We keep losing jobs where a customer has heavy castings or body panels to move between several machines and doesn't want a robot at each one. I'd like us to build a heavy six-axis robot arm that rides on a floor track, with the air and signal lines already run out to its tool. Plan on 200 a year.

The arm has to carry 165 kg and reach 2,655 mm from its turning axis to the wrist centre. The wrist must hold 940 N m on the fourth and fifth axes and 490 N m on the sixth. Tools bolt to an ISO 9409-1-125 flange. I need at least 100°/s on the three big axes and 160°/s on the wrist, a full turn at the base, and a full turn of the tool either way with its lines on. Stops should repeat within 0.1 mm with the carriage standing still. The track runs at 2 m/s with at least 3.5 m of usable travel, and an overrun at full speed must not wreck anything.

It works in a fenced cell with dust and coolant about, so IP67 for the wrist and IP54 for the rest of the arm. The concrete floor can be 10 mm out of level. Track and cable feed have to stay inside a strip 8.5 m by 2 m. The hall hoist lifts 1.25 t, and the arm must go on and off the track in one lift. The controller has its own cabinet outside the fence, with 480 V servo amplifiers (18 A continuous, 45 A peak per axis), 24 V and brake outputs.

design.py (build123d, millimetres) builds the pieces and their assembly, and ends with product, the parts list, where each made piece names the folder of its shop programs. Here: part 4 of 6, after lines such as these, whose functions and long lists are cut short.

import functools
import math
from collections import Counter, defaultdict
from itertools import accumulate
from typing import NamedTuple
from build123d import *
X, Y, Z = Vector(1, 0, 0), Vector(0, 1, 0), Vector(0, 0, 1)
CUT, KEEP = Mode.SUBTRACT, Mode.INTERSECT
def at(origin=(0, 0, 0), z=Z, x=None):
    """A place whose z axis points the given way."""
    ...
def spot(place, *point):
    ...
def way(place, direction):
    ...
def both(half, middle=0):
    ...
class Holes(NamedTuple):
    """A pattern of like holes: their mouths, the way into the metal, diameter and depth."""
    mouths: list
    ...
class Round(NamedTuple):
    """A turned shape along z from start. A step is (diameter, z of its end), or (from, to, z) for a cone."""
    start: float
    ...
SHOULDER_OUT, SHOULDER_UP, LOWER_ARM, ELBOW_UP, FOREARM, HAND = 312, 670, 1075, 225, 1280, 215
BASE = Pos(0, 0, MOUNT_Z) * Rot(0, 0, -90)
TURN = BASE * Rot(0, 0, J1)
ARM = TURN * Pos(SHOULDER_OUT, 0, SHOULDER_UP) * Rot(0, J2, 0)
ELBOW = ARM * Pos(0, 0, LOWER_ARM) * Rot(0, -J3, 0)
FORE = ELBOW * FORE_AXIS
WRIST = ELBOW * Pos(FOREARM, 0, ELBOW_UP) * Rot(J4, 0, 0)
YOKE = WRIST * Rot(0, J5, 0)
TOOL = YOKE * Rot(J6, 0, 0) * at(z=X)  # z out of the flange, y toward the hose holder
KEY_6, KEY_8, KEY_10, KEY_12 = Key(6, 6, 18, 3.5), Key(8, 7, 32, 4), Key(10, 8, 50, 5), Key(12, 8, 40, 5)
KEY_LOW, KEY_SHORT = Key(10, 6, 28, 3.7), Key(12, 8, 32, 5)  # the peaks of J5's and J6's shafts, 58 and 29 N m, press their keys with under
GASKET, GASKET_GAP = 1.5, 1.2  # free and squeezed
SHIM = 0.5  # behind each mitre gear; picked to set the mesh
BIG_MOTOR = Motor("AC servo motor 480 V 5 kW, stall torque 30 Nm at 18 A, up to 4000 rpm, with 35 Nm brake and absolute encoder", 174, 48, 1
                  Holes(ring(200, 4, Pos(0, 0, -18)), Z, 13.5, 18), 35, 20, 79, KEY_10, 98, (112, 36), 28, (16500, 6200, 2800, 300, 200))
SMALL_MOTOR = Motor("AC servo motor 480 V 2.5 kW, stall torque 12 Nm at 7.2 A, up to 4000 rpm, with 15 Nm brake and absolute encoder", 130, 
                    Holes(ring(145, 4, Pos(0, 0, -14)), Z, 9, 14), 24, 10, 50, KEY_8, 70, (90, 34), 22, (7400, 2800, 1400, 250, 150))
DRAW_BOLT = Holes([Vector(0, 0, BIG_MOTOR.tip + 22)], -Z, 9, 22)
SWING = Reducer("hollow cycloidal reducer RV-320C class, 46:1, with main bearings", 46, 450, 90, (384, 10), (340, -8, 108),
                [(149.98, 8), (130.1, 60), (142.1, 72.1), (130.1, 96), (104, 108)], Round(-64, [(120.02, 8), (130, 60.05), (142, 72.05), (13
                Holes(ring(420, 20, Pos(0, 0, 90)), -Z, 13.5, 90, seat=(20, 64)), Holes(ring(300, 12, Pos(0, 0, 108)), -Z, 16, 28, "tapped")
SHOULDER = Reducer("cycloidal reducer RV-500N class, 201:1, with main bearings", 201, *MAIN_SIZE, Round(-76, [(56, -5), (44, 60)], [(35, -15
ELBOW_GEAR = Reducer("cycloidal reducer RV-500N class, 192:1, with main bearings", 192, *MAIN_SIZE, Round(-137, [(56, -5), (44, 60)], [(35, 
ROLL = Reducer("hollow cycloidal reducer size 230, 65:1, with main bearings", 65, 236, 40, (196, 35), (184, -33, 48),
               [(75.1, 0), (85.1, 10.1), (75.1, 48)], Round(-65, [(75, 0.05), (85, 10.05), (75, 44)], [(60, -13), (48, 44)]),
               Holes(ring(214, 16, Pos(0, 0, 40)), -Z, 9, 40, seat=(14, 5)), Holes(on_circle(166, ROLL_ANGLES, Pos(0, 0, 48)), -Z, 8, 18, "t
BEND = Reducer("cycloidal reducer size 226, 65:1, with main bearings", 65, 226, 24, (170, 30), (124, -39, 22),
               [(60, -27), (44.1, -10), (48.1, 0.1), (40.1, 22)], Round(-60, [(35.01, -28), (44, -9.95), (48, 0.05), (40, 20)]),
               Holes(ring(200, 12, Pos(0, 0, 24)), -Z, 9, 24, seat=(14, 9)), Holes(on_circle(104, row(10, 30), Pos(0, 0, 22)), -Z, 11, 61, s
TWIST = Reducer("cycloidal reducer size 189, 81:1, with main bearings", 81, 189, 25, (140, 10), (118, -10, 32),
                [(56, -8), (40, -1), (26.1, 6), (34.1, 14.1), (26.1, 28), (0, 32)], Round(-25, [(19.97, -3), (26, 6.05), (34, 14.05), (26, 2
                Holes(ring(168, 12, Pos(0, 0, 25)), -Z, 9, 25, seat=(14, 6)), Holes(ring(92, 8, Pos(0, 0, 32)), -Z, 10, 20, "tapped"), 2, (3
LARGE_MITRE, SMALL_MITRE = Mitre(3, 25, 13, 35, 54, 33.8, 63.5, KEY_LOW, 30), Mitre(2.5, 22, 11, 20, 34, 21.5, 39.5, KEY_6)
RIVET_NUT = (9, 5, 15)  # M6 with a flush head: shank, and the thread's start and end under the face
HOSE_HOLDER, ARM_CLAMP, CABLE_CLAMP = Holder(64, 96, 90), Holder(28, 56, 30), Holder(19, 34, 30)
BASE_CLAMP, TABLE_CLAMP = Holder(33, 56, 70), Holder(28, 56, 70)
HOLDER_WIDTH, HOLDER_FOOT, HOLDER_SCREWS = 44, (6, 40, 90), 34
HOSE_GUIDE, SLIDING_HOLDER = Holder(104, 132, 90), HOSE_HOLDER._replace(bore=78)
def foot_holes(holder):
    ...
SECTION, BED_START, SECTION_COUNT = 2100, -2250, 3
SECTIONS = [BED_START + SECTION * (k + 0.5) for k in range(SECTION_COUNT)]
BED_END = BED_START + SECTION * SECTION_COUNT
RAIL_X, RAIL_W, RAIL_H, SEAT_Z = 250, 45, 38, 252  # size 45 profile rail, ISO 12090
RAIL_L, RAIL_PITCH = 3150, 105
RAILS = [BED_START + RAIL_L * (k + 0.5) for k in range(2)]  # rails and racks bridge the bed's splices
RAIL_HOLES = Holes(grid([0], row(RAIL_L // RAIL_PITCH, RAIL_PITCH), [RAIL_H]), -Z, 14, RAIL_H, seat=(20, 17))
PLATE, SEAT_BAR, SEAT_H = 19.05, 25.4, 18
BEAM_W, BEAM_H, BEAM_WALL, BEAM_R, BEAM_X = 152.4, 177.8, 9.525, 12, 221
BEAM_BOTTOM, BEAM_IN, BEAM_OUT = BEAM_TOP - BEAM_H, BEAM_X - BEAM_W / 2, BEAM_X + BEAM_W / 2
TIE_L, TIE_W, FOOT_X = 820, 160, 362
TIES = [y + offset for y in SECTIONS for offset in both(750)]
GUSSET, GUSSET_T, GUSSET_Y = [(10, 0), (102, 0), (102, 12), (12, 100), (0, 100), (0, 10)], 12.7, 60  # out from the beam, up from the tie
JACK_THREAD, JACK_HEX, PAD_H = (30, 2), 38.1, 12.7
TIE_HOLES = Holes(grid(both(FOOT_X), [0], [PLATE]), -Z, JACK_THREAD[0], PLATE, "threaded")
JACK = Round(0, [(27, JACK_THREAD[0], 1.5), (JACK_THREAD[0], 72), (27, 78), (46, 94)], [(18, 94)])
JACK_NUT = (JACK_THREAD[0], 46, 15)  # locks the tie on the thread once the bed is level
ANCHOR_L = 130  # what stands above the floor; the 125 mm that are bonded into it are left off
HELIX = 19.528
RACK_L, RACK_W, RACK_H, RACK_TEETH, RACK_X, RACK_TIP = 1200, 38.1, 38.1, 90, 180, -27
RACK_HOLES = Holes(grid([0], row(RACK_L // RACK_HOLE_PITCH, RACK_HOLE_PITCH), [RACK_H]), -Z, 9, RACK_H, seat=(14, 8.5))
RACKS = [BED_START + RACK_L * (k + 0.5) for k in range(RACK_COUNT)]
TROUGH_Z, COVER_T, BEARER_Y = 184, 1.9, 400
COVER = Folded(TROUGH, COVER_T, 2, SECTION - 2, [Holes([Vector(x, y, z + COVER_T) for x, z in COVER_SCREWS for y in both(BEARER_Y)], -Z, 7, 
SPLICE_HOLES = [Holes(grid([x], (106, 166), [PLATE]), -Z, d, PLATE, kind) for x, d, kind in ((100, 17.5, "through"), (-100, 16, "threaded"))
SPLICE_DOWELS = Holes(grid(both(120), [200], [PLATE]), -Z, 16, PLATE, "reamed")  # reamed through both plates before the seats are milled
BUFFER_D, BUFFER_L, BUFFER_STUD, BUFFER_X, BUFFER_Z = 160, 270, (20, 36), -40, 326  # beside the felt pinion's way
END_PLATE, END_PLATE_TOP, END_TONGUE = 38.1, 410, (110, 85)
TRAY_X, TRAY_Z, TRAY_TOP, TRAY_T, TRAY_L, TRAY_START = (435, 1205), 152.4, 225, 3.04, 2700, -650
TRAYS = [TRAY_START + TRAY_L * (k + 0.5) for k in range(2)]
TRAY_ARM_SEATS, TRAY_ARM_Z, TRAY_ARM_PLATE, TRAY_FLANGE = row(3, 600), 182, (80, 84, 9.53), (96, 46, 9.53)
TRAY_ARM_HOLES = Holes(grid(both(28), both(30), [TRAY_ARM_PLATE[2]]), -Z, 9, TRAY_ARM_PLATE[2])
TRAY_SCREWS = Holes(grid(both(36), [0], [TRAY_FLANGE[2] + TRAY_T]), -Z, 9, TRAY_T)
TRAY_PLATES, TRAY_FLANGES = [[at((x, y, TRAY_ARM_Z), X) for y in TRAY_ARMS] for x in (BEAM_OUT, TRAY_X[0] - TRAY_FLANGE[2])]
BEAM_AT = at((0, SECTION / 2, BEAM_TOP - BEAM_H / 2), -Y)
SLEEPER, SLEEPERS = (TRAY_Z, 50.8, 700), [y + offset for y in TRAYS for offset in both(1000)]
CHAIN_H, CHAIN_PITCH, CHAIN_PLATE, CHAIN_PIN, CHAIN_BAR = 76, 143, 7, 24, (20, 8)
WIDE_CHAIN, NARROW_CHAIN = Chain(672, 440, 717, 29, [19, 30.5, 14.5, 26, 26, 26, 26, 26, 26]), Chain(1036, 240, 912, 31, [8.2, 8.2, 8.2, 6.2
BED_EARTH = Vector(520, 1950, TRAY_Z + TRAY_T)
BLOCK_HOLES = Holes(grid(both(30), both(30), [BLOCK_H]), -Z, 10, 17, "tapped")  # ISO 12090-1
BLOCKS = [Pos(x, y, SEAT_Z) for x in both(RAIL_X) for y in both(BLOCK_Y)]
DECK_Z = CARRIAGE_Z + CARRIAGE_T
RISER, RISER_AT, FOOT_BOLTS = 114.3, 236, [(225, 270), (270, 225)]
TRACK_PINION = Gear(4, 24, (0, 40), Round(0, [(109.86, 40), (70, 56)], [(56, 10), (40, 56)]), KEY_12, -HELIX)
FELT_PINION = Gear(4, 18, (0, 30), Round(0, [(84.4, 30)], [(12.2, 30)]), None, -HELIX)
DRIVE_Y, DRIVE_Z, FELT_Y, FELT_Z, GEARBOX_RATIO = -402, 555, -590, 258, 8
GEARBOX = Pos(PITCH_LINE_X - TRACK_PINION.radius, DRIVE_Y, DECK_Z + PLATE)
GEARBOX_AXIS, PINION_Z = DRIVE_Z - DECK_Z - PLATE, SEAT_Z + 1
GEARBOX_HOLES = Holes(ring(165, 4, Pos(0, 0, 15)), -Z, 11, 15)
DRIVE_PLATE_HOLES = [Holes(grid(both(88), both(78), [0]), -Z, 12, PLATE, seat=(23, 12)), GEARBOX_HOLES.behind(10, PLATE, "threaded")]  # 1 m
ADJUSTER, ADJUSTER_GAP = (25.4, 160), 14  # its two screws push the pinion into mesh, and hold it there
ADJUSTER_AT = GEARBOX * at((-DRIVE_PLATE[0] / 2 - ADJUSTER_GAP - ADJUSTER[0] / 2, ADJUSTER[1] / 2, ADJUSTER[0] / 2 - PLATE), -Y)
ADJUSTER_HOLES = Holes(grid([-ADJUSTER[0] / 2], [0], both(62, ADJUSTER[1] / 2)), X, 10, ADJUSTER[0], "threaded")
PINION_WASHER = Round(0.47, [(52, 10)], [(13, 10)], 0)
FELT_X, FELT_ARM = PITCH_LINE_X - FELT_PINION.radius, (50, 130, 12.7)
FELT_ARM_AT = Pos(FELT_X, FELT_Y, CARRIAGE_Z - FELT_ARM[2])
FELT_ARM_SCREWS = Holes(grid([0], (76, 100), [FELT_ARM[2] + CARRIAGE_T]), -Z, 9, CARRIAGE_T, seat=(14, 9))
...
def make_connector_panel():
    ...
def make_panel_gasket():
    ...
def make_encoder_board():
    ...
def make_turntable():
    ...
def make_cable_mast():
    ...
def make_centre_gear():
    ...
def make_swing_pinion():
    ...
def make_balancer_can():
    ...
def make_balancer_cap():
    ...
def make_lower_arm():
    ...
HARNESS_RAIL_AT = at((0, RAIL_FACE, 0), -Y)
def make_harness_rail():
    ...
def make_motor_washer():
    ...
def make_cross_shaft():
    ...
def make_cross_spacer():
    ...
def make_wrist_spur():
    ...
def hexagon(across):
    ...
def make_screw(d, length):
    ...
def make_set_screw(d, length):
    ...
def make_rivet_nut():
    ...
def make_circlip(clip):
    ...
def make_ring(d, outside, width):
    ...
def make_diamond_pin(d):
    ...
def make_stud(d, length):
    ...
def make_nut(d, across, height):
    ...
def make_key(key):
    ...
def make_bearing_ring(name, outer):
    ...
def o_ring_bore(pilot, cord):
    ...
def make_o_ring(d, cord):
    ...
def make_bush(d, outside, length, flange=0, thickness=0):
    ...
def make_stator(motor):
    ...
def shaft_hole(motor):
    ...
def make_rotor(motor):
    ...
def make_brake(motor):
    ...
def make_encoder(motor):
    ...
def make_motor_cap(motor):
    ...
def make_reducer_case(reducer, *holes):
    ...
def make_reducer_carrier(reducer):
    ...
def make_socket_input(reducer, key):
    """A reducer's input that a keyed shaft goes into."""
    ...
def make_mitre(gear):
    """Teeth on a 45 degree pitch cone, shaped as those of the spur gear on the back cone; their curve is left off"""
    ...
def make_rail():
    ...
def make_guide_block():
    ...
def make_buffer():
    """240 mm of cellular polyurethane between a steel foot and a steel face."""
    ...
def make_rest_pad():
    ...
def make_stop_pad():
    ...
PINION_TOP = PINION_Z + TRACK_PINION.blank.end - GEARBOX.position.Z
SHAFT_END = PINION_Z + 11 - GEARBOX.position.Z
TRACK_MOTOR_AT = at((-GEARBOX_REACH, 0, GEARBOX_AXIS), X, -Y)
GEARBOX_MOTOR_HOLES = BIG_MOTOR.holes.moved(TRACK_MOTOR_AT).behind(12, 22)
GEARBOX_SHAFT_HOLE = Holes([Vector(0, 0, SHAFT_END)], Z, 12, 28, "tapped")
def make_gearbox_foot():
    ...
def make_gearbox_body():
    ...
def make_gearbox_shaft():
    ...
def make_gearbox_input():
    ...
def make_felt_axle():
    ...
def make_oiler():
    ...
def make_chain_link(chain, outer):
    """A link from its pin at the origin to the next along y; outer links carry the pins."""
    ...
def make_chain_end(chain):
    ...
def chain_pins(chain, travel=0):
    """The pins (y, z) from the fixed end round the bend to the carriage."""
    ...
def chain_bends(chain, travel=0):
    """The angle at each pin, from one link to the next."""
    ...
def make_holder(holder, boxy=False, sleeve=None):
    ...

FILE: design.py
def make_conduit_elbow():
    (radius, outside, cuff), (across, thick) = CONDUIT_ELBOW, ELBOW_FLANGE
    with BuildPart() as piece:
        pad(square(across) - disc(HOSE_HOLDER.bore), 0, thick)
        revolve(Pos(0, 0, thick) * (disc(outside) - disc(HOSE_HOLDER.bore)), Axis(spot(CONDUIT_ELBOW_TURN, radius, 0, thick), way(CONDUIT_ELBOW_TURN, Y)), 90)
        spin(Round(-HOLDER_WIDTH / 2, [(cuff, HOLDER_WIDTH / 2)], [(HOSE_HOLDER.bore, HOLDER_WIDTH / 2)], 2), place=CONDUIT_CUFF)
        drill(CONDUIT_ELBOW_THREADS)
    return piece.part


def make_hose_band():
    d, outside, z0, z1 = HOSE_BAND
    with BuildPart() as piece:
        pad(disc(outside), z0, z1)
        pad_x(disc(10, -outside / 2 - 4, (z0 + z1) / 2), *both(12))
        pad(disc(d), z0, z1, CUT)
    return piece.part


def make_union(bore_d=0, nose=22):
    """A bulkhead fitting with an M16 shank; z = 0 is its shoulder."""
    with BuildPart() as piece:
        spin(Round(-18, [(16, 0), (18, nose)]))
        pad(hexagon(24), 0, 8)
        if bore_d:
            pad(disc(bore_d), -18, nose, CUT)
    return piece.part


def make_motor_gland():
    thread, across, d = MOTOR_GLAND
    with BuildPart() as piece:
        spin(Round(-13, [(thread, 22), (thread, d + 5, 29)]))
        for z0, z1 in ((0, 5), (10, 21)):
            pad(hexagon(across), z0, z1)
        pad(disc(d), -13, 29, CUT)
    return piece.part


def make_sight_glass():
    return make_round(Round(-11, [(SIGHT_HOLE - 0.5, 0), (42, 3), (42, 38, 6)], [(25, 0), (0, 3), (28, 6)]))


def make_ee_socket():
    return make_round(Round(-30, [(14, -18), (16, 0), (32, 4), (24, 18)]))


def make_grease_nipple():
    with BuildPart() as piece:
        spin(Round(-8, [(10, 0), (5, 8), (6.5, 12)], edge=0.3))
        pad(hexagon(13), 0, 5)
    return piece.part


def make_panel_socket(k):
    (flange, cut, screws_apart), (wide, cut_wide, _) = SOCKET_SIZES[k], SOCKET_WIDTHS
    with BuildPart() as piece:
        pad(oblong(both(wide / 2), both(flange / 2), 4), 0, 5)
        pad(oblong(both(wide / 2), both(screws_apart / 2 - 5), 4), 5, 24)
        pad(oblong(both(cut_wide / 2 - 0.5), both(cut / 2 - 0.5), 2), -14, 0)
        drill(SOCKET_HOLES[k])
    return piece.part


CELLS = [Pos(x, y, 4.5 - CELL[1]) for x in both(17.5) for y in both(17.5)]


def make_battery_box():
    across, depth, wall = BATTERY_BOX
    with BuildPart() as piece:
        pad(oblong(both(across / 2 + 13), both(across / 2 + 3), 5), 0, 5)
        pad(oblong(both(across / 2), both(across / 2), 5), 5 - depth, 0)
        for cell in CELLS:
            pad(disc(CELL[0] + 1.6), 0, depth, CUT, cell)
        drill(BATTERY_HOLES, BATTERY_LID_HOLES.behind(4, 10))
    return piece.part


def make_battery_lid():
    with BuildPart() as piece:
        pad(oblong(both(BATTERY_BOX[0] / 2), both(BATTERY_BOX[0] / 2), 5), 5, 10)
        drill(BATTERY_LID_HOLES)
    return piece.part


def make_standoff():
    with BuildPart() as piece:
        pad(hexagon(5.5), -BOARD_LIFT, 0)
        pad(disc(3), -BOARD_LIFT - 4, -BOARD_LIFT)
        pad(disc(3), -6, 0, CUT)
    return piece.part


# ================================================================ the parts list, kept as the copies are placed
PIECES, COUNT, NAMES, BODIES, PLACES = {}, Counter(), defaultdict(list), defaultdict(list), {}
YELLOW, BLACK, GREY, RED = "#e6bd1e paint", "#1c1d1f paint", "#3b3e41 paint", "#b8232e plastic"
MILD, C45, CASE, DUCTILE, A356, ALUMINIUM = "mild steel S235", "steel C45", "case-hardening steel 16MnCr5", "ductile iron", "aluminium A356", "aluminium 6061-T6"
S355, TOUGH, SHAFTING, IRON, NBR = "structural steel S355", "alloy steel 42CrMo4", "hardened shaft steel", "cast iron", "rubber NBR"


def threads(*patterns):
    return [{"male": False, "d": h.d, "pitch": pitch_of(h.d), "from": p, "to": p + h.into * h.depth}
            for h in patterns if h.kind in ("tapped", "threaded") for p in h.mouths]


def shank(d, z0, z1, pitch=0):
    return [{"male": True, "d": d, "pitch": pitch or pitch_of(d), "from": [0, 0, z0], "to": [0, 0, z1]}]


def made(name, shape, material=MILD, finish=BLACK, **more):
    PIECES[name] = {"folder": name.lower().replace(" ", "_"), "material": material, "finish": finish, **more}
    return name, shape


def bought(name, shape, what, finish="steel", **more):
    PIECES[name] = {"bought": what, "finish": finish, **more}
    return name, shape


def put(piece, tag, body, *places):
    name, shape = piece
    for place in places:
        COUNT[name] += 1
        copy = f"{name}-{COUNT[name]}"
        NAMES[tag].append(copy)
        BODIES[body].append(copy)
        PLACES[copy] = place
    return [place * shape for place in places]


def screws(d, length, tag, body, holes, *frames):
    """Screws are of class 12.9, and go in with thread locker; the two earth screws go in dry, on bare metal."""
    screw = bought(f"Screw M{d}x{length}", make_screw(d, length), f"ISO4762 M{d}x{length}", "blackened steel")
    return put(screw, tag, body, *[frame * head for frame in frames or [Location()] for head in holes.heads()])


def key(size, tag, body, shaft, d, *zs):
    piece = bought(f"Key {size.w}x{size.h}x{size.length}", make_key(size), f"parallel key DIN 6885 A {size.w}x{size.h}x{size.length}", material=C45)
    return put(piece, tag, body, *[shaft * Pos(d / 2, 0, z) for z in zs])


def shaft_keys(pockets, tag, body, shaft):
    return [copy for size, d, z in pockets for copy in key(size, tag, body, shaft, d, z)]


def set_screws(d, length, tag, body, *places):
    return put(bought(f"Set screw M{d}x{length}", make_set_screw(d, length), f"ISO4026 M{d}x{length}", "blackened steel"), tag, body, *places)


def plugs(tag, body, frame, *ports):
    """Ports are shut by set screws, put in with thread sealant."""
    d = ports[0].d
    plug = bought("Grease plug" if d == 10 else "Port plug", make_set_screw(d, d), f"ISO4026 M{d}x{d}", "blackened steel")
    return put(plug, tag, body, *[frame * head for holes in ports for head in holes.heads()])


def dowels(tag, body, holes, *frames):
    """Each m6 dowel stands half out of its hole."""
    d = holes.d
    dowel = bought(f"Dowel {d}x{2 * d}", make_round(Round(0, [(d + 0.012, 2 * d)])), f"ISO2338 {d}x{2 * d}")
    return put(dowel, tag, body, *[frame * head for frame in frames for head in holes.heads(-d)])


def diamond_pins(tag, body, holes, frame):
    """Beside a pilot a pin only clocks the part: it is relieved toward the axis and away from it."""
    d = holes.d
    pin = bought(f"Diamond pin {d}", make_diamond_pin(d), f"hardened diamond locating pin {d} x {2 * d}, shank m6, head g6", material="bearing steel 100Cr6")
    return put(pin, tag, body, *[frame * at(p + holes.into * d, -holes.into, Vector(p.X, p.Y, 0).normalized()) for p in holes.mouths])


def mitre(size, gear):
    """The shop cuts no bevel teeth, so a gear maker supplies these."""
    return bought(f"{size} mitre gear", make_mitre(gear), f"case-hardened, ground Zerol mitre gear module {gear.module}, {gear.teeth} teeth, bore {gear.bore}, mounting distance {gear.back}", material=CASE)


def shim(gear, tag, body, place):
    outside = {20: 28, 35: 45}[gear.bore]
    piece = bought(f"Shim {gear.bore}", make_plate(disc(outside) - disc(gear.bore + 0.1), SHIM), f"shim ring DIN 988 {gear.bore}x{outside}x{SHIM}", material="spring steel")
    return put(piece, tag, body, lifted(place, gear.back))


def lip_seal(name, size, grams):
    d, outside, width = size
    return bought(name, make_ring(d - 0.4, outside + 0.2, width), f"radial shaft seal {d}x{outside}x{width}", "black rubber", material=NBR, grams=grams)


def circlip(clip, tag, body, shaft, groove):
    piece = bought(f"Circlip {clip.shaft}", make_circlip(clip), f"circlip DIN 471 {clip.shaft}x{clip.t}", "blackened steel", material="spring steel", flexible=True)
    return put(piece, tag, body, lifted(shaft, groove.z) * Rot(0, 0, 180))


def bearing_ring(name, side, tag, body, *places):
    """Every ball bearing is greased, sealed on both sides, and has the wider play (C3) that two tight rings need."""
    kind = "BEARING" if name in ("6804", "6004") else "sealed ball bearing"
    return put(bought(f"Bearing {name} {side}", make_bearing_ring(name, side == "outer"), f"{kind} {name}"), f"{tag} {side}", body, *places)


def o_ring(d, cord, tag, body, place):
    return put(bought(f"O-ring {d}x{cord}", make_o_ring(d, cord), f"ORING {d}x{cord}", "black rubber", material=NBR), tag, body, place)


def face_seal(pilot, cord, tag, body, face, sign):
    return o_ring(o_ring_bore(pilot, cord), cord, tag, body, lifted(face, sign * 0.39 * cord))


def carrier_seal(reducer, axis, body, place):
    d, z = reducer.seal
    return face_seal(d, reducer.cord, f"{axis} carrier seal", body, lifted(place, z) * Rot(180 * (z < 0), 0, 0), -1)


def in_groove(shaft, groove):
    return lifted(shaft, groove.z + groove.width / 2)


def squeezed(face):
    """The place of a gasket that lies on a face."""
    return lifted(face, (GASKET_GAP - GASKET) / 2)


def motor_pieces(size, motor):
    return {part: bought(f"{size} motor {part}", make(motor), motor.name, finish, grams=grams, threads=threads(shaft_hole(motor)) * (part == "rotor")) for (part, make, finish), grams in
            zip((("stator", make_stator, BLACK), ("rotor", make_rotor, "steel"), ("brake", make_brake, "zinc steel"),
                 ("encoder", make_encoder, "black plastic"), ("cap", make_motor_cap, RED)), motor.grams)}


def reducer_pieces(axis, reducer, shaft, *holes):
    return {part: bought(f"{axis} reducer {part}", shape, reducer.name, finish, grams=grams, threads=listed) for (part, shape, finish, listed), grams in
            zip((("case", make_reducer_case(reducer, *holes), "blackened steel", threads(*holes)),
                 ("carrier", make_reducer_carrier(reducer), "blackened steel", threads(reducer.carrier_holes)), ("input", shaft, "steel", [])), reducer.grams)}


def in_mesh(driver, teeth, axis, its_teeth):
    """The place on axis at which a gear's gap meets the tooth of the gear at driver."""
    z, its_z, apart = way(driver, Z), way(axis, Z), axis.position - driver.position
    toward, back = (apart, -apart) if abs(z.dot(its_z)) > 0.9 else (its_z, z)
    tooth = math.degrees(math.atan2(-toward.dot(way(driver, Y)), toward.dot(way(driver, X))))
    return at(axis.position, its_z, back) * Rot(0, 0, (180 - tooth * teeth) / its_teeth)


def on_rack(gear, x, y, z):
    gap = BED_START + RACK_L / RACK_TEETH / 2 - math.tan(math.radians(HELIX)) * (z + sum(gear.face) / 2 - SEAT_Z - RACK_H / 2)
    return Pos(x, y, z) * Rot(0, 0, math.degrees((gap - y) % (RACK_L / RACK_TEETH) / gear.radius))


def chain_places(chain):
    return [Pos(chain.x, *pin) * Rot(heading, 0, 0) for pin, heading in zip(chain_pins(chain), accumulate(chain_bends(chain)))]


def chain_piece(size, chain, part, shape, grams):
    return bought(f"{size} chain {part}", shape, f"energy chain {chain.width} x {CHAIN_H}, pitch {CHAIN_PITCH}, with strain relief clamps at its ends",
                  "black plastic", material="PA6-GF30", grams=grams)


def chain_links(size, chain, outer):
    piece = chain_piece(size, chain, "outer link" if outer else "inner link", make_chain_link(chain, outer), chain.width)
    return [put(piece, f"{size} chain", f"{size.lower()} link {k + 1}", place)[0] for k, place in enumerate(chain_places(chain)) if k % 2 == outer]


def cable_clamp(name, holder, grams):
    return bought(name, make_holder(holder), f"split cable clamp {holder.bore} on a foot", "black plastic", material="PA6-GF30", grams=grams)


def lifted(place, z):
    return place * Pos(0, 0, z)


if __name__ == "__main__":
    big, small = motor_pieces("Large", BIG_MOTOR), motor_pieces("Small", SMALL_MOTOR)
    swing_key_z = TABLE_Z - CENTRE_GEAR_Z - CENTRE_GEAR.blank.end / 2
    swing = reducer_pieces("J1", SWING, make_shaft(SWING.shaft, (KEY_SHORT, 120, swing_key_z)))
    shoulder = reducer_pieces("J2", SHOULDER, make_socket_input(SHOULDER, KEY_10))
    elbow = reducer_pieces("J3", ELBOW_GEAR, make_socket_input(ELBOW_GEAR, KEY_10))
    roll = reducer_pieces("J4", ROLL, make_socket_input(ROLL, KEY_8))
    bend = reducer_pieces("J5", BEND, make_shaft(BEND.shaft, BEND_KEY), ROUND_COVER_HOLES.behind(5, 12))
    twist = reducer_pieces("J6", TWIST, make_shaft(TWIST.shaft, TWIST_KEY, grooves=[TWIST_GROOVE]))
    gearbox = f"right-angle planetary gearbox size 142, {GEARBOX_RATIO}:1"
    rail_seat, rail = made("Rail seat", make_rail_seat()), bought("Rail", make_rail(), f"profile guide rail size 45 x {RAIL_L}, ends ground for butting", grams=32800)
    plastic = dict(finish="black plastic", material="PA6-GF30")
    guide, grip, capped = [f"split holder with {insert} for corrugated conduit NW 48" for insert in ("sliding ring", "clamping ring", "end cap")]
    wide_end = chain_piece("Wide", WIDE_CHAIN, "end", make_chain_end(WIDE_CHAIN), 900)
    narrow_end = chain_piece("Narrow", NARROW_CHAIN, "end", make_chain_end(NARROW_CHAIN), 500)
    hose_holder = bought("Hose holder", make_holder(HOSE_HOLDER), "split holder for corrugated conduit NW 48", grams=420, **plastic)
    arm_clamp = bought("Harness clamp", make_holder(ARM_CLAMP, True), f"split cable clamp {ARM_CLAMP.bore} on a foot", "#e6bd1e plastic", material="PA6-GF30", grams=130)
    small_clamp = cable_clamp("Cable clamp", CABLE_CLAMP, 70)
    stop_pad = bought("Stop pad", make_stop_pad(), "rubber stop pad 50 x 36 with M8 stud", "black rubber", grams=40, threads=shank(8, 0, -12))
    nipple = bought("Grease nipple", make_grease_nipple(), "grease nipple DIN 71412 M10", "zinc steel", grams=9, threads=shank(10, 0, -8))
    union = bought("Air union", make_union(6), "bulkhead push-in union M16x1.5 for 8 mm hose", "brass", grams=45, threads=shank(16, 0, -18, 1.5))
    m12_socket = bought("Line socket", make_union(nose=14), "M12 panel socket, 8 poles, M16x1.5", "zinc steel", grams=30, threads=shank(16, 0, -18, 1.5))
    lock_nut = bought("Lock nut M16", make_nut(16, 24, 8), "ISO4035 M16x1.5", "brass")
    gland_nut = bought("Lock nut M32", make_nut(32, 36, 5), "gland lock nut M32x1.5", "zinc steel", grams=14,
                       threads=[{"male": False, "d": 32, "pitch": 1.5, "from": [0, 0, 0], "to": [0, 0, 5]}])
    small_mitre, bundle_clamp = mitre("Small", SMALL_MITRE), cable_clamp("Base clamp", BASE_CLAMP, 140)
    cross_shaft, wrist_spur = made("Cross shaft", make_cross_shaft(), TOUGH, "steel"), made("Wrist spur gear", make_wrist_spur(), CASE, "steel")
    cross_spacer, motor_washer = made("Cross spacer", make_cross_spacer(), C45, "steel"), made("Motor washer", make_motor_washer(), finish="zinc steel")
    rivet_nut = bought("Rivet nut", make_rivet_nut(), "knurled steel rivet nut M6, flush head", "zinc steel", grams=5,
                       threads=threads(Holes([-Z * RIVET_NUT[1]], -Z, 6, RIVET_NUT[2] - RIVET_NUT[1], "threaded")))

    sides, rails = [[Pos(side * RAIL_X, y, SEAT_Z) * Rot(0, 0, 90 - 90 * side) for y in ys for side in (-1, 1)] for ys in (SECTIONS, RAILS)]
    feet = [Pos(x, y, 0) for y in TIES for x in both(FOOT_X)]
    gussets = [at((side * BEAM_OUT, y + side * GUSSET_T / 2, BEAM_BOTTOM), -Y * side, X * side) for tie in TIES for side in (-1, 1) for y in both(GUSSET_Y, tie)]
    racks, covers = [Pos(RACK_X, y, SEAT_Z) for y in RACKS], [Pos(0, y, 0) for y in SECTIONS]
    splices = [at((0, y + SECTION / 2, 0), Y * side, -X * side) for y in SECTIONS[:-1] for side in (-1, 1)]
    tray_nuts, shelf_nuts = [[end(chain) * Pos(p.X, 0, 0) for chain in (WIDE_CHAIN, NARROW_CHAIN) for p in chain_end_holes(chain).mouths] for end in (fixed_end, moving_end)]
    bed_earth, base_earth, over_terminal = Pos(BED_EARTH), BASE * BASE_EARTH.heads()[0], Holes([Z], -Z, 6, 1)
    track_pinion = on_rack(TRACK_PINION, GEARBOX.position.X, DRIVE_Y, PINION_Z)
    track_shaft, track_motor = lifted(track_pinion, GEARBOX.position.Z - PINION_Z), GEARBOX * TRACK_MOTOR_AT
    panel, sight_glass = BASE * PANEL_AT, SERVICE_AT * SERVICE_BOX.holes[0].heads()[0]
    motor_gland, oil_union = [SERVICE_PLATE_AT * Pos(*p, SERVICE_PLATE[2]) for p in SERVICE_PORTS]
    j1_reducer, j1_motor, centre_gear = TURN * SWING_AT, TURN * SWING_MOTOR_AT, lifted(TURN * SWING_AT, swing_key_z - CENTRE_GEAR.blank.end / 2)
    j1_rotor = in_mesh(centre_gear, CENTRE_GEAR.teeth, j1_motor, SWING_PINION.teeth)
    j2_reducer, j2_motor = TURN * lifted(SHOULDER_AXIS, SHOULDER_SEAT), TURN * lifted(SHOULDER_AXIS, SHOULDER_MOTOR_Y) * Rot(0, 0, 180)
    j3_reducer, j3_motor = ELBOW * at((0, ELBOW_SEAT, 0), Y), ELBOW * at((0, ELBOW_MOTOR_Y, 0), Y, -X)
    j4_motor, j5_motor, j6_motor = [ELBOW * place for place in WRIST_MOTORS]
    j4_rotor, j5_rotor, j6_rotor = [in_mesh(FORE, gear.teeth, motor, pinion.teeth) for motor, gear, pinion in zip((j4_motor, j5_motor, j6_motor), SHAFT_GEARS, WRIST_PINIONS)]
    j4_reducer, j5_reducer, j6_reducer = FORE * ROLL_AT, YOKE * BEND_AT, YOKE * TWIST_AT
    shaft_mitre = lifted(FORE, FOREARM) * Rot(180, 0, 0)
    j5_mitre = in_mesh(shaft_mitre, LARGE_MITRE.teeth, WRIST * at(z=-Y), LARGE_MITRE.teeth)
    centre_cross = in_mesh(shaft_mitre, SMALL_MITRE.teeth, WRIST * CROSS_AXES[0], SMALL_MITRE.teeth)
    front_cross = in_mesh(centre_cross, WRIST_SPUR.teeth, YOKE * CROSS_AXES[1], WRIST_SPUR.teeth)
    j6_mitre = in_mesh(front_cross, SMALL_MITRE.teeth, YOKE * at((CROSS_X, 0, 0), X), SMALL_MITRE.teeth)
    j5_input, j6_input = lifted(j5_mitre, -BEND_SEAT), lifted(j6_mitre, YOKE_FRONT - CROSS_X)
    big_key_z, small_key_z = [(motor.shoulder + motor.tip) / 2 for motor in (BIG_MOTOR, SMALL_MOTOR)]

    j1_pinion, end_screw = lifted(j1_rotor, BIG_MOTOR.shoulder), Holes([Z * MOTOR_WASHER.end], -Z, 9, 6)
    j4_pinion, j5_pinion, j6_pinion = [lifted(rotor, SMALL_MOTOR.shoulder) for rotor in (j4_rotor, j5_rotor, j6_rotor)]
    piston, rod_eye = lifted(BALANCER, PISTON_Z), BALANCER * at((0, 0, BALANCER_LINE.length), X, Z)
    base_clamp, cheek_holder, junction = BASE * BASE_CLAMP_AT, TURN * CHEEK_HOLDER, ELBOW * JUNCTION_AT
    (top_clamp, side_clamp, right_clamp), mast_clamps = [TURN * place for _, place in TABLE_CLAMPS], [TURN * place for place in MAST_CLAMPS]
    arm_clamps, arm_holders = [ARM * p for p in ARM_CLAMPS], [ARM * p for p in ARM_HOLDERS]
    slider, hose_guide, conduit_elbow, return_rods = FORE * SLIDER_AT, FORE * GUIDE_AT, FORE * CONDUIT_ELBOW_AT, [FORE * p for p in RETURN_RODS]
    hose_grip, return_springs = slider * GRIP_AT, [slider * p for p in SLIDER_BORES.heads()]
    line_coupler, air_coupler = [FORE * COUPLER_AT * at((*p, 0), -Z) for p in COUPLER_PORTS]
    sleeve_clamp, box_clamp = FORE * SLEEVE_BRACKET_AT * SLEEVE_CLAMP_AT, junction * JUNCTION_CLAMP_AT
    fore_holder, end_holder = FORE * HOSE_BRACKET_AT * FORE_HOLDER_AT, TOOL * MAST_BLOCK_AT * END_HOLDER_AT
    panel_unions = [panel * Pos(*p, PANEL[2]) for p in UNION_AT]
    line_socket = panel * Pos(*LINE_SOCKET_AT, PANEL[2])
    elbow_unions = [ELBOW * BULKHEAD_AT * Pos(*p, BULKHEAD_T) for p in BULKHEAD_PORTS[:2]]

    assembly = Compound(children=[
        *put(made("Bed beam", make_bed_beam()), "left beams", "track", *[Pos(-BEAM_X, y, 0) * BEAM_AT for y in SECTIONS]),  # Bed beam
        *put(made("Tray beam", make_tray_beam()), "right beams", "track", *[Pos(BEAM_X, y, 0) * BEAM_AT for y in SECTIONS]),  # Tray beam
        *put(made("Bed tie", make_bed_tie(), threads=threads(TIE_HOLES)), "ties", "track", *[Pos(0, y, BEAM_BOTTOM - PLATE) for y in TIES]),  # Bed tie
        *put(made("Gusset", make_gusset()), "gussets", "track", *gussets),  # Gusset
        *put(made("Cover bearer", make_cover_bearer()), "bearers", "track", *[at((0, y + d + PLATE / 2, 0), -Y) for y in SECTIONS for d in both(BEARER_Y)]),  # Cover bearer
        *put(made("Splice plate", make_splice_plate()), "splices", "track", *splices),  # Splice plate
        *screws(16, 35, "splice screws", "track", SPLICE_HOLES[0], *splices),  # Screw M16x35
        *dowels("splice dowels", "track", SPLICE_DOWELS, *[lifted(p, -PLATE) for p in splices[::2]]),  # Dowel 16x32
        *put(rail_seat, "rail seats", "track", *sides),  # Rail seat
        *put(made("Rack seat", make_rack_seat()), "rack seats", "track", *[Pos(RACK_X, y, SEAT_Z) for y in SECTIONS]),  # Rack seat
        *put(made("End plate", make_end_plate(), S355), "end plates", "track", *[at((0, y, 0), -Y) for y in (BED_START, BED_END + END_PLATE)]),  # End plate
        *put(made("Zero lug", make_zero_lug()), "zero lug", "track", at((0, ZERO_BLOCK_AT.position.Y + PLATE / 2, 0), -Y)),  # Zero lug
        *put(bought("Buffer", make_buffer(), "cellular polyurethane buffer 160 x 240, 8 kJ, with steel face and M20 stud", "black rubber", grams=7200, threads=shank(BUFFER_STUD[0], 0, -BUFFER_STUD[1])), "buffers", "track", *[at((BUFFER_X, y, BUFFER_Z), z) for y, z in ((BED_START, Y), (BED_END, -Y))]),  # Buffer
        *put(made("Floor pad", make_floor_pad(), finish="zinc steel"), "pads", "track", *feet),  # Floor pad
        *put(made("Jack screw", make_jack_screw(), C45, "zinc steel", threads=shank(JACK_THREAD[0], 0, JACK.outside[1][1])), "jacks", "track", *[lifted(p, PAD_H) for p in feet]),  # Jack screw
        *put(bought("Jack nut", make_nut(*JACK_NUT), "thin hexagon nut ISO 8675 M30x2", "zinc steel", grams=110, threads=threads(Holes([Z * JACK_NUT[2]], -Z, JACK_NUT[0], JACK_NUT[2], "threaded"))), "jack nuts", "track", *[lifted(p, BEAM_BOTTOM) for p in feet]),  # Jack nut
        *put(bought("Anchor stud", make_stud(16, ANCHOR_L), f"ROD M16x{ANCHOR_L}", "zinc steel"), "anchors", "track", *[lifted(p, ANCHOR_L) for p in feet]),  # Anchor stud
        *put(bought("Anchor nut", make_nut(16, 24, 14.8), "ISO4032 M16", "zinc steel"), "anchor nuts", "track", *[lifted(p, PAD_H + JACK.end) for p in feet]),  # Anchor nut
        *put(rail, "rails", "track", *rails),  # Rail
        *screws(12, 35, "rail screws", "track", RAIL_HOLES, *rails),  # Screw M12x35
        *put(made("Rack", make_rack(), C45, "blackened steel"), "racks", "track", *racks),  # Rack
        *screws(8, 45, "rack screws", "track", RACK_HOLES, *racks),  # Screw M8x45
        *put(made("Centre cover", make_centre_cover(), finish=YELLOW), "covers", "track", *covers[::2]),  # Centre cover
        *put(made("Window cover", make_window_cover(), finish=YELLOW), "covers", "track", covers[1]),  # Window cover
        *screws(6, 12, "cover screws", "track", COVER.holes[0], *covers),  # Screw M6x12
        *put(made("Tray arm plate", make_tray_arm_plate()), "tray plates", "track", *TRAY_PLATES),  # Tray arm plate
        *put(made("Tray arm", make_tray_arm()), "tray arms", "track", *[lifted(p, TRAY_ARM_PLATE[2]) for p in TRAY_PLATES]),  # Tray arm
        *put(made("Tray flange", make_tray_flange()), "tray flanges", "track", *TRAY_FLANGES),  # Tray flange
        *screws(8, 20, "tray arm screws", "track", TRAY_ARM_HOLES, *TRAY_PLATES),  # Screw M8x20
        *screws(8, 12, "tray screws", "track", TRAY_SCREWS, *TRAY_FLANGES),  # Screw M8x12
        *put(made("Near tray", make_near_tray(), finish=GREY), "trays", "track", Pos(0, TRAYS[0], 0)),  # Near tray
        *put(made("Far tray", make_far_tray(), finish=GREY), "trays", "track", Pos(0, TRAYS[1], 0)),  # Far tray
        *put(made("Tray sleeper", make_tray_sleeper()), "sleepers", "track", *[at(((sum(TRAY_X) - SLEEPER[2]) / 2, y, TRAY_Z / 2), X, Z) for y in SLEEPERS]),  # Tray sleeper
        *put(rivet_nut, "tray nuts", "track", *tray_nuts, bed_earth),  # Rivet nut
        *screws(6, 16, "earth screws", "track", over_terminal, bed_earth),  # Screw M6x16
        *put(wide_end, "Wide chain", "track", fixed_end(WIDE_CHAIN)),  # Wide chain end
        *put(narrow_end, "Narrow chain", "track", fixed_end(NARROW_CHAIN)),  # Narrow chain end
        *screws(6, 25, "fixed end screws", "track", chain_end_holes(WIDE_CHAIN), fixed_end(WIDE_CHAIN)),  # Screw M6x25
        *screws(6, 25, "fixed end screws", "track", chain_end_holes(NARROW_CHAIN), fixed_end(NARROW_CHAIN)),  # Screw M6x25
        *chain_links("Wide", WIDE_CHAIN, False),  # Wide chain inner link
        *chain_links("Wide", WIDE_CHAIN, True),  # Wide chain outer link
        *chain_links("Narrow", NARROW_CHAIN, False),  # Narrow chain inner link
        *chain_links("Narrow", NARROW_CHAIN, True),  # Narrow chain outer link

        *put(bought("Guide block", make_guide_block(), "ball guide block size 45, low and narrow", grams=2100, threads=threads(BLOCK_HOLES)), "blocks", "carriage", *BLOCKS),  # Guide block
        *put(made("Carriage", make_carriage()), "carriage", "carriage", Location()),  # Carriage
        *screws(10, 35, "block screws", "carriage", CARRIAGE_HOLES[0]),  # Screw M10x35
        *put(made("Riser", make_riser()), "risers", "carriage", *[Rot(0, 0, a) * Pos(RISER_AT, RISER_AT, DECK_Z) for a in range(0, 360, 90)]),  # Riser
        *dowels("base dowels", "carriage", BASE_DOWELS, BASE),  # Dowel 16x32
        *put(made("Motor rest", make_motor_rest()), "motor rest", "carriage", Pos(MOTOR_REST_X, DRIVE_Y, DECK_Z)),  # Motor rest
        *put(bought("Rest pad", make_rest_pad(), "rubber end plug for 4 x 3 in tube", "black rubber", material=NBR), "rest pad", "carriage", Pos(MOTOR_REST_X, DRIVE_Y, DECK_Z + MOTOR_REST[2])),  # Rest pad
        *put(made("Adjuster bar", make_adjuster_bar()), "adjuster", "carriage", ADJUSTER_AT),  # Adjuster bar
        *set_screws(10, 50, "adjuster screws", "carriage", *[ADJUSTER_AT * p for p in ADJUSTER_HOLES.heads(50 - ADJUSTER[0] - ADJUSTER_GAP)]),  # Set screw M10x50
        *put(bought("Adjuster nut", make_nut(10, 16, 8.4), "ISO4032 M10", "zinc steel"), "adjuster nuts", "carriage", *[ADJUSTER_AT * p for p in ADJUSTER_HOLES.heads()]),  # Adjuster nut
        *put(made("Zero block", make_zero_block(), finish=YELLOW), "zero block", "carriage", ZERO_BLOCK_AT),  # Zero block
        *screws(6, 35, "zero block screws", "carriage", ZERO_BLOCK_HOLES[0], ZERO_BLOCK_AT),  # Screw M6x35
        *put(made("Drive plate", make_drive_plate()), "drive plate", "carriage", GEARBOX),  # Drive plate
        *put(bought("Washer M10", make_tube(20, 4.75, 0, 2), "ISO7089 M10", "blackened steel"), "drive plate washers", "carriage", *[GEARBOX * p for p in DRIVE_PLATE_HOLES[0].heads()]),  # Washer M10
        *screws(10, 30, "drive plate screws", "carriage", DRIVE_PLATE_HOLES[0], lifted(GEARBOX, 2)),  # Screw M10x30
        *put(bought("Track gearbox foot", make_gearbox_foot(), gearbox, "aluminium", grams=8000), "gearbox", "carriage", GEARBOX),  # Track gearbox foot
        *put(bought("Track gearbox body", make_gearbox_body(), gearbox, BLACK, grams=12000, threads=threads(GEARBOX_MOTOR_HOLES)), "gearbox", "carriage", GEARBOX),  # Track gearbox body
        *put(bought("Track gearbox shaft", make_gearbox_shaft(), gearbox, grams=4500, threads=threads(GEARBOX_SHAFT_HOLE)), "gearbox", "track pinion", track_shaft),  # Track gearbox shaft
        *put(bought("Track gearbox input", make_gearbox_input(), gearbox, grams=1500), "gearbox", "track rotor", track_motor),  # Track gearbox input
        *screws(10, 30, "gearbox screws", "carriage", GEARBOX_HOLES, GEARBOX),  # Screw M10x30
        *key(KEY_12, "pinion key", "track pinion", track_shaft, 40, (SHAFT_END + PINION_TOP) / 2),  # Key 12x8x40
        *put(made("Track pinion", make_track_pinion(), CASE, "steel"), "track pinion", "track pinion", track_pinion),  # Track pinion
        *put(made("Pinion washer", make_pinion_washer(), finish="zinc steel"), "pinion washer", "track pinion", track_pinion),  # Pinion washer
        *screws(12, 30, "pinion screw", "track pinion", Holes([Vector(0, 0, PINION_WASHER.start)], Z, 13, 6), track_pinion),  # Screw M12x30
        *put(big["stator"], "track motor", "carriage", track_motor),  # Large motor stator
        *put(big["rotor"], "track motor", "track rotor", track_motor),  # Large motor rotor
        *put(big["brake"], "track motor", "carriage", track_motor),  # Large motor brake
        *put(big["encoder"], "track motor", "carriage", track_motor),  # Large motor encoder
        *put(big["cap"], "track motor", "carriage", track_motor),  # Large motor cap
        *key(BIG_MOTOR.key, "track motor key", "track rotor", track_motor, BIG_MOTOR.shaft, big_key_z),  # Key 10x8x50
        *face_seal(BIG_MOTOR.pilot, 3, "track motor seal", "carriage", track_motor, -1),  # O-ring 117x3
        *screws(12, 35, "track motor screws", "carriage", BIG_MOTOR.holes, track_motor),  # Screw M12x35
        *put(made("Felt pinion arm", make_felt_arm()), "felt arm", "carriage", FELT_ARM_AT),  # Felt pinion arm
        *screws(8, 40, "felt arm screws", "carriage", FELT_ARM_SCREWS, FELT_ARM_AT),  # Screw M8x40
        *put(bought("Felt pinion axle", make_felt_axle(), "lubricating pinion module 4, 18 teeth, on its axle", "brass", grams=90, threads=shank(10, 0, FELT_ARM[2])), "felt", "carriage", FELT_ARM_AT),  # Felt pinion axle
        *put(bought("Felt pinion", make_gear(FELT_PINION), "lubricating pinion module 4, 18 teeth, on its axle", "#b9b6ad plastic", grams=60), "felt", "felt pinion", on_rack(FELT_PINION, FELT_X, FELT_Y, FELT_Z)),  # Felt pinion
        *put(bought("Lubricator", make_oiler(), "battery lubricator 125 cm3", "white plastic", grams=600), "oiler", "carriage", OILER_AT),  # Lubricator
        *screws(8, 16, "oiler screws", "carriage", OILER_HOLES, OILER_AT),  # Screw M8x16
        *put(small_clamp, "deck clamps", "carriage", *DECK_CLAMPS),  # Cable clamp
        *screws(6, 16, "deck clamp screws", "carriage", foot_holes(CABLE_CLAMP), *DECK_CLAMPS),  # Screw M6x16
        *put(made("Outrigger pad", make_outrigger_pad()), "boom pad", "carriage", Pos(0, BOOM_Y, DECK_Z)),  # Outrigger pad
        *screws(12, 50, "boom screws", "carriage", BOOM_PAD_HOLES, Pos(0, BOOM_Y, DECK_Z)),  # Screw M12x50
        *put(made("Outrigger", make_outrigger(), finish=GREY), "boom", "carriage", at((BOOM_X[0], BOOM_Y, BOOM_TOP - BOOM / 2), X)),  # Outrigger
        *put(made("Short post", make_short_post(), finish=GREY), "posts", "carriage", Pos(SHORT_POST_X, SHELF_Y, BOOM_TOP)),  # Short post
        *put(made("Tall post", make_tall_post(), finish=GREY), "posts", "carriage", *[Pos(x, SHELF_Y, BOOM_TOP) for x in TALL_POST_X]),  # Tall post
        *put(made("Service post", make_service_post()), "posts", "carriage", Pos(SERVICE_POST_X, SHELF_Y, BOOM_TOP)),  # Service post
        *put(made("Low shelf", make_low_shelf(), finish=GREY), "shelves", "carriage", shelf_at(WIDE_CHAIN, LOW_SHELF)),  # Low shelf
        *put(made("High shelf", make_high_shelf(), finish=GREY), "shelves", "carriage", shelf_at(NARROW_CHAIN, HIGH_SHELF)),  # High shelf
        *put(made("Service floor", make_service_floor()), "shelves", "carriage", SERVICE_AT),  # Service floor
        *put(made("Service box", make_service_box()), "service box", "carriage", SERVICE_AT),  # Service box
        *put(made("Service side", make_service_side()), "service sides", "carriage", *[SERVICE_AT * at(Y * side * (SERVICE_SIZE[1] / 2 - TRAY_T), Y * side, -X * side) for side in (-1, 1)]),  # Service side
        *screws(4, 10, "service screws", "carriage", SERVICE_SCREWS[0], SERVICE_AT, SERVICE_AT * Rot(0, 0, 180)),  # Screw M4x10
        *put(bought("Sight glass", make_sight_glass(), "sight glass M32x1.5 in a polyamide body", "black plastic", grams=12, threads=shank(32, 0, -11, 1.5)), "sight glass", "carriage", sight_glass),  # Sight glass
        *put(gland_nut, "sight nut", "carriage", lifted(sight_glass, -TRAY_T) * Rot(180, 0, 0)),  # Lock nut M32
        *put(made("Service plate", make_service_plate()), "service plate", "carriage", SERVICE_PLATE_AT),  # Service plate
        *put(bought("Motor gland", make_motor_gland(), "nickel-plated cable gland M32x1.5 with a slit insert for two cables", "zinc steel", grams=95, threads=shank(32, 0, -13, 1.5)), "service fittings", "carriage", motor_gland),  # Motor gland
        *put(bought("Oil union", make_union(4), "nickel-plated bulkhead push-in union M16x1.5 for 6 mm hose", "zinc steel", grams=45, threads=shank(16, 0, -18, 1.5)), "service fittings", "carriage", oil_union),  # Oil union
        *put(gland_nut, "service nuts", "carriage", lifted(motor_gland, -SERVICE_PLATE[2]) * Rot(180, 0, 0)),  # Lock nut M32
        *put(lock_nut, "service nuts", "carriage", lifted(oil_union, -SERVICE_PLATE[2]) * Rot(180, 0, 0)),  # Lock nut M16
        *put(rivet_nut, "shelf nuts", "carriage", *shelf_nuts),  # Rivet nut
        *put(wide_end, "Wide chain", "carriage", moving_end(WIDE_CHAIN)),  # Wide chain end
        *put(narrow_end, "Narrow chain", "carriage", moving_end(NARROW_CHAIN)),  # Narrow chain end
        *screws(6, 25, "moving end screws", "carriage", chain_end_holes(WIDE_CHAIN), moving_end(WIDE_CHAIN)),  # Screw M6x25
        *screws(6, 25, "moving end screws", "carriage", chain_end_holes(NARROW_CHAIN), moving_end(NARROW_CHAIN)),  # Screw M6x25

        *put(made("Base", make_base(), IRON, GREY), "base", "carriage", BASE),  # Base
        *put(bought("Washer M20", make_tube(37, 8, 0, 3), "ISO7089 M20", "blackened steel"), "base washers", "carriage", *[BASE * p for p in BASE_BOLTS.heads()]),  # Washer M20
        *screws(20, 70, "base bolts", "carriage", BASE_BOLTS, lifted(BASE, 3)),  # Screw M20x70
        *screws(6, 12, "earth screws", "carriage", over_terminal, base_earth),  # Screw M6x12
        *plugs("base plug", "carriage", BASE, SWING_DRAIN),  # Port plug
        *put(lip_seal("Pipe seal", PIPE_SEAL, 70), "pipe seal", "carriage", lifted(BASE, BASE_TOP - SPIGOT - PIPE_SEAL[2])),  # Pipe seal
        *put(bundle_clamp, "base clamp", "carriage", base_clamp),  # Base clamp
        *screws(6, 16, "base clamp screws", "carriage", foot_holes(BASE_CLAMP), base_clamp),  # Screw M6x16
        *put(made("Panel gasket", make_panel_gasket(), NBR, "black rubber"), "panel gasket", "carriage", squeezed(lifted(panel, -GASKET_GAP))),  # Panel gasket
        *put(made("Connector panel", make_connector_panel()), "panel", "carriage", panel),  # Connector panel
        *screws(6, 16, "panel screws", "carriage", PANEL_HOLES, panel),  # Screw M6x16
        *put(bought("Power socket", make_panel_socket(0), "heavy-duty bulkhead socket 24 B, 690 V, crimp modules for 12 poles of 40 A and 24 of 16 A", "aluminium", grams=380), "sockets", "carriage", panel * SOCKETS[0]),  # Power socket
        *put(bought("Panel socket", make_panel_socket(1), "heavy-duty bulkhead socket 10 B with screen clamp and crimp insert, 42 poles, 10 A", "aluminium", grams=180), "sockets", "carriage", panel * SOCKETS[1]),  # Panel socket
        *put(bought("Battery box", make_battery_box(), "battery holder for four D cells in series, 6 V, with lid", "black plastic", grams=140, threads=threads(BATTERY_LID_HOLES.behind(4, 10))), "sockets", "carriage", panel * BATTERY),  # Battery box
        *screws(4, 10, "socket screws", "carriage", SOCKET_HOLES[0], panel * SOCKETS[0]),  # Screw M4x10
        *screws(4, 10, "socket screws", "carriage", SOCKET_HOLES[1], panel * SOCKETS[1]),  # Screw M4x10
        *screws(4, 10, "socket screws", "carriage", BATTERY_HOLES, panel * BATTERY),  # Screw M4x10
        *put(bought("Cell", make_round(Round(0, [(CELL[0], CELL[1] - 1.5), (9, CELL[1] + 0.5)])), "alkaline cell D, 1.5 V", "zinc steel", grams=140), "cells", "carriage", *[panel * BATTERY * p for p in CELLS]),  # Cell
        *put(bought("Battery lid", make_battery_lid(), "lid of the battery holder, with its contacts", "black plastic", grams=35), "battery lid", "carriage", panel * BATTERY),  # Battery lid
        *screws(4, 12, "battery lid screw", "carriage", BATTERY_LID_HOLES, panel * BATTERY),  # Screw M4x12
        *put(union, "panel unions", "carriage", *panel_unions),  # Air union
        *put(m12_socket, "panel unions", "carriage", line_socket),  # Line socket
        *put(lock_nut, "panel nuts", "carriage", *[lifted(p, -PANEL[2]) * Rot(180, 0, 0) for p in (*panel_unions, line_socket)]),  # Lock nut M16
        *put(bought("Standoff", make_standoff(), "hexagon spacer M3x8, male and female", "brass", grams=2, threads=shank(3, -BOARD_LIFT, -BOARD_LIFT - 4) + threads(Holes([Vector(0, 0, 0)], -Z, 3, 6, "tapped"))), "standoffs", "carriage", *[panel * BOARD_PLACE * p for p in BOARD_HOLES.heads(-BOARD[2])]),  # Standoff
        *put(made("Encoder board", make_encoder_board(), "FR4", "green"), "board", "carriage", panel * BOARD_PLACE),  # Encoder board
        *screws(3, 6, "board screws", "carriage", BOARD_HOLES, panel * BOARD_PLACE),  # Screw M3x6

        *put(swing["carrier"], "J1 reducer", "carriage", BASE * SWING_AT),  # J1 reducer carrier
        *screws(16, 60, "J1 carrier screws", "carriage", SWING_BOLTS, BASE),  # Screw M16x60
        *put(swing["case"], "J1 reducer", "turntable", j1_reducer),  # J1 reducer case
        *put(swing["input"], "J1 reducer", "centre gear", j1_reducer),  # J1 reducer input
        *face_seal(SWING.pilot[0], 3, "J1 reducer seal", "turntable", j1_reducer, 1),  # O-ring 387x3
        *carrier_seal(SWING, "J1", "carriage", j1_reducer),  # O-ring 267x3
        *diamond_pins("J1 dowels", "turntable", SWING.case_dowel, j1_reducer),  # Diamond pin 10
        *diamond_pins("J1 dowels", "carriage", SWING.carrier_dowel, BASE * SWING_AT),  # Diamond pin 10
        *screws(12, 50, "J1 case screws", "turntable", SWING.case_holes, j1_reducer),  # Screw M12x50
        *put(made("Centre gear", make_centre_gear(), CASE, "steel"), "centre gear", "centre gear", centre_gear),  # Centre gear
        *key(KEY_SHORT, "centre key", "centre gear", j1_reducer, 120, swing_key_z),  # Key 12x8x32
        *bearing_ring("6824", "inner", "lower centre", "centre gear", lifted(centre_gear, CENTRE_GEAR.blank.end)),  # Bearing 6824 inner
        *bearing_ring("6824", "outer", "lower centre", "carriage", lifted(centre_gear, CENTRE_GEAR.blank.end)),  # Bearing 6824 outer
        *bearing_ring("6824", "inner", "upper centre", "centre gear", lifted(centre_gear, -16)),  # Bearing 6824 inner
        *bearing_ring("6824", "outer", "upper centre", "turntable", lifted(centre_gear, -16)),  # Bearing 6824 outer
        *put(made("Turntable", make_turntable(), DUCTILE, YELLOW), "turntable", "turntable", TURN),  # Turntable
        *put(made("Cable pipe", make_cable_pipe(), S355, "blackened steel"), "pipe", "turntable", TURN),  # Cable pipe
        *o_ring(90, 3, "pipe ring", "turntable", in_groove(TURN, PIPE_GROOVE)),  # O-ring 90x3
        *screws(5, 16, "pipe screws", "turntable", PIPE_HOLES, TURN),  # Screw M5x16
        *put(big["stator"], "J1 motor", "turntable", j1_motor),  # Large motor stator
        *put(big["rotor"], "J1 motor", "J1 rotor", j1_rotor),  # Large motor rotor
        *put(big["brake"], "J1 motor", "turntable", j1_motor),  # Large motor brake
        *put(big["encoder"], "J1 motor", "turntable", j1_motor),  # Large motor encoder
        *put(big["cap"], "J1 motor", "turntable", j1_motor),  # Large motor cap

        *key(BIG_MOTOR.key, "J1 motor key", "J1 rotor", j1_rotor, BIG_MOTOR.shaft, big_key_z),  # Key 10x8x50
        *face_seal(BIG_MOTOR.pilot, 3, "J1 motor seal", "turntable", j1_motor, -1),  # O-ring 117x3
        *screws(12, 35, "J1 motor screws", "turntable", BIG_MOTOR.holes, j1_motor),  # Screw M12x35
        *put(made("J1 pinion", make_swing_pinion(), CASE, "steel"), "J1 pinion", "J1 rotor", j1_pinion),  # J1 pinion
        *set_screws(6, 10, "J1 pinion screw", "J1 rotor", j1_pinion * SWING_SET_SCREW.on(BIG_MOTOR.shaft)),  # Set screw M6x10
        *put(stop_pad, "shoulder pads", "turntable", *[TURN * stop_face(a) for a in SHOULDER_STOPS]),  # Stop pad
        *put(nipple, "table nipples", "turntable", *[TURN * p for p in SHOULDER_GREASE.heads() + SWING_GREASE.heads()]),  # Grease nipple
        *plugs("table plug", "turntable", TURN, SWING_VENT),  # Grease plug
        *put(cable_clamp("Table clamp", TABLE_CLAMP, 130), "table clamps", "turntable", top_clamp),  # Table clamp
        *put(arm_clamp, "table clamps", "turntable", side_clamp),  # Harness clamp
        *put(small_clamp, "table clamps", "turntable", right_clamp),  # Cable clamp
        *put(hose_holder, "table clamps", "turntable", cheek_holder),  # Hose holder
        *screws(6, 16, "table clamp screws", "turntable", foot_holes(HOSE_HOLDER), cheek_holder),  # Screw M6x16
        *screws(6, 16, "table clamp screws", "turntable", foot_holes(TABLE_CLAMP), top_clamp),  # Screw M6x16
        *screws(6, 16, "table clamp screws", "turntable", foot_holes(ARM_CLAMP), side_clamp, right_clamp),  # Screw M6x16
        *put(made("Cable mast", make_cable_mast(), finish=YELLOW), "cable mast", "turntable", TURN * CABLE_MAST_AT),  # Cable mast
        *screws(8, 20, "cable mast screws", "turntable", CABLE_MAST.holes[0], TURN * CABLE_MAST_AT),  # Screw M8x20
        *put(bundle_clamp, "mast clamps", "turntable", *mast_clamps),  # Base clamp
        *screws(6, 16, "mast clamp screws", "turntable", foot_holes(BASE_CLAMP), *mast_clamps),  # Screw M6x16

        *put(shoulder["case"], "J2 reducer", "turntable", j2_reducer),  # J2 reducer case
        *put(shoulder["carrier"], "J2 reducer", "lower arm", ARM * at((0, SHOULDER_SEAT, 0), Y)),  # J2 reducer carrier
        *put(shoulder["input"], "J2 reducer", "J2 rotor", j2_reducer),  # J2 reducer input
        *face_seal(SHOULDER.pilot[0], 3, "J2 reducer seal", "turntable", j2_reducer, 1),  # O-ring 263x3
        *carrier_seal(SHOULDER, "J2", "lower arm", j2_reducer),  # O-ring 163x3
        *diamond_pins("J2 dowels", "turntable", SHOULDER.case_dowel, j2_reducer),  # Diamond pin 10
        *diamond_pins("J2 dowels", "lower arm", SHOULDER.carrier_dowel, ARM * at((0, SHOULDER_SEAT, 0), Y)),  # Diamond pin 10
        *screws(12, 70, "J2 case screws", "turntable", SHOULDER.case_holes, j2_reducer),  # Screw M12x70
        *put(big["stator"], "J2 motor", "turntable", j2_motor),  # Large motor stator
        *put(big["rotor"], "J2 motor", "J2 rotor", j2_motor * Rot(0, 0, 180)),  # Large motor rotor
        *put(big["brake"], "J2 motor", "turntable", j2_motor),  # Large motor brake
        *put(big["encoder"], "J2 motor", "turntable", j2_motor),  # Large motor encoder
        *put(big["cap"], "J2 motor", "turntable", j2_motor),  # Large motor cap
        *key(BIG_MOTOR.key, "J2 motor key", "J2 rotor", j2_motor * Rot(0, 0, 180), BIG_MOTOR.shaft, big_key_z),  # Key 10x8x50
        *face_seal(BIG_MOTOR.pilot, 3, "J2 motor seal", "turntable", j2_motor, -1),  # O-ring 117x3
        *screws(12, 35, "J2 motor screws", "turntable", BIG_MOTOR.holes, j2_motor),  # Screw M12x35
        *screws(8, 40, "J2 draw bolt", "J2 rotor", DRAW_BOLT, j2_motor),  # Screw M8x40
        *put(made("Lower arm", make_lower_arm(), DUCTILE, YELLOW), "lower arm", "lower arm", ARM),  # Lower arm
        *screws(16, 140, "J2 carrier screws", "lower arm", HUB_BOLTS, ARM),  # Screw M16x140
        *screws(16, 60, "J3 carrier screws", "lower arm", HEAD_BOLTS, ARM),  # Screw M16x60
        *put(stop_pad, "elbow pads", "lower arm", *[ARM * p for p in ELBOW_PADS]),  # Stop pad
        *plugs("arm plugs", "lower arm", ARM, *ARM_GREASE),  # Grease plug
        *plugs("arm plugs", "lower arm", ARM, DRAW_PORT),  # Port plug
        *put(made("Harness rail", make_harness_rail(), finish=YELLOW), "harness rail", "lower arm", ARM * HARNESS_RAIL_AT),  # Harness rail
        *screws(8, 16, "harness rail screws", "lower arm", HARNESS_RAIL_HOLES, ARM),  # Screw M8x16
        *put(arm_clamp, "arm holders", "lower arm", *arm_clamps),  # Harness clamp
        *put(hose_holder, "arm holders", "lower arm", arm_holders[0]),  # Hose holder
        *put(bought("Sliding hose holder", make_holder(SLIDING_HOLDER), "split sliding holder for corrugated conduit NW 48", grams=380, **plastic), "arm holders", "lower arm", arm_holders[1]),  # Sliding hose holder
        *screws(6, 12, "arm holder screws", "lower arm", foot_holes(ARM_CLAMP), *arm_clamps),  # Screw M6x12
        *screws(6, 12, "arm holder screws", "lower arm", foot_holes(HOSE_HOLDER), *arm_holders),  # Screw M6x12

        *put(made("Balancer can", make_balancer_can(), DUCTILE, YELLOW), "can", "balancer", BALANCER),  # Balancer can
        *put(made("Balancer cap", make_balancer_cap(), DUCTILE, YELLOW), "can cap", "balancer", BALANCER),  # Balancer cap
        *screws(8, 30, "can screws", "balancer", CAN_CAP_HOLES, BALANCER),  # Screw M8x30
        *put(bought("Jacking screw", make_screw(24, 40), "socket head cap screw M24x40, 12.9, fully threaded", "blackened steel", grams=270, threads=shank(24, 0, -40)), "jacking screw", "balancer", BALANCER * JACKING_HOLE.heads(JACKING_LIFT)[0]),  # Jacking screw
        *put(bought("Jacking nut", make_nut(24, 36, JACKING_LIFT), "ISO4035 M24", "blackened steel"), "jacking nut", "balancer", BALANCER * JACKING_HOLE.heads()[0]),  # Jacking nut
        *plugs("can plug", "balancer", BALANCER, CAN_PORT),  # Port plug
        *put(bought("Rod bush", make_bush(*ROD_BUSH), "self-lubricating bronze bush 1 3/4 in x 55 x 38", "bronze", material="phosphor bronze"), "rod bush", "balancer", lifted(BALANCER, CAN.end)),  # Rod bush
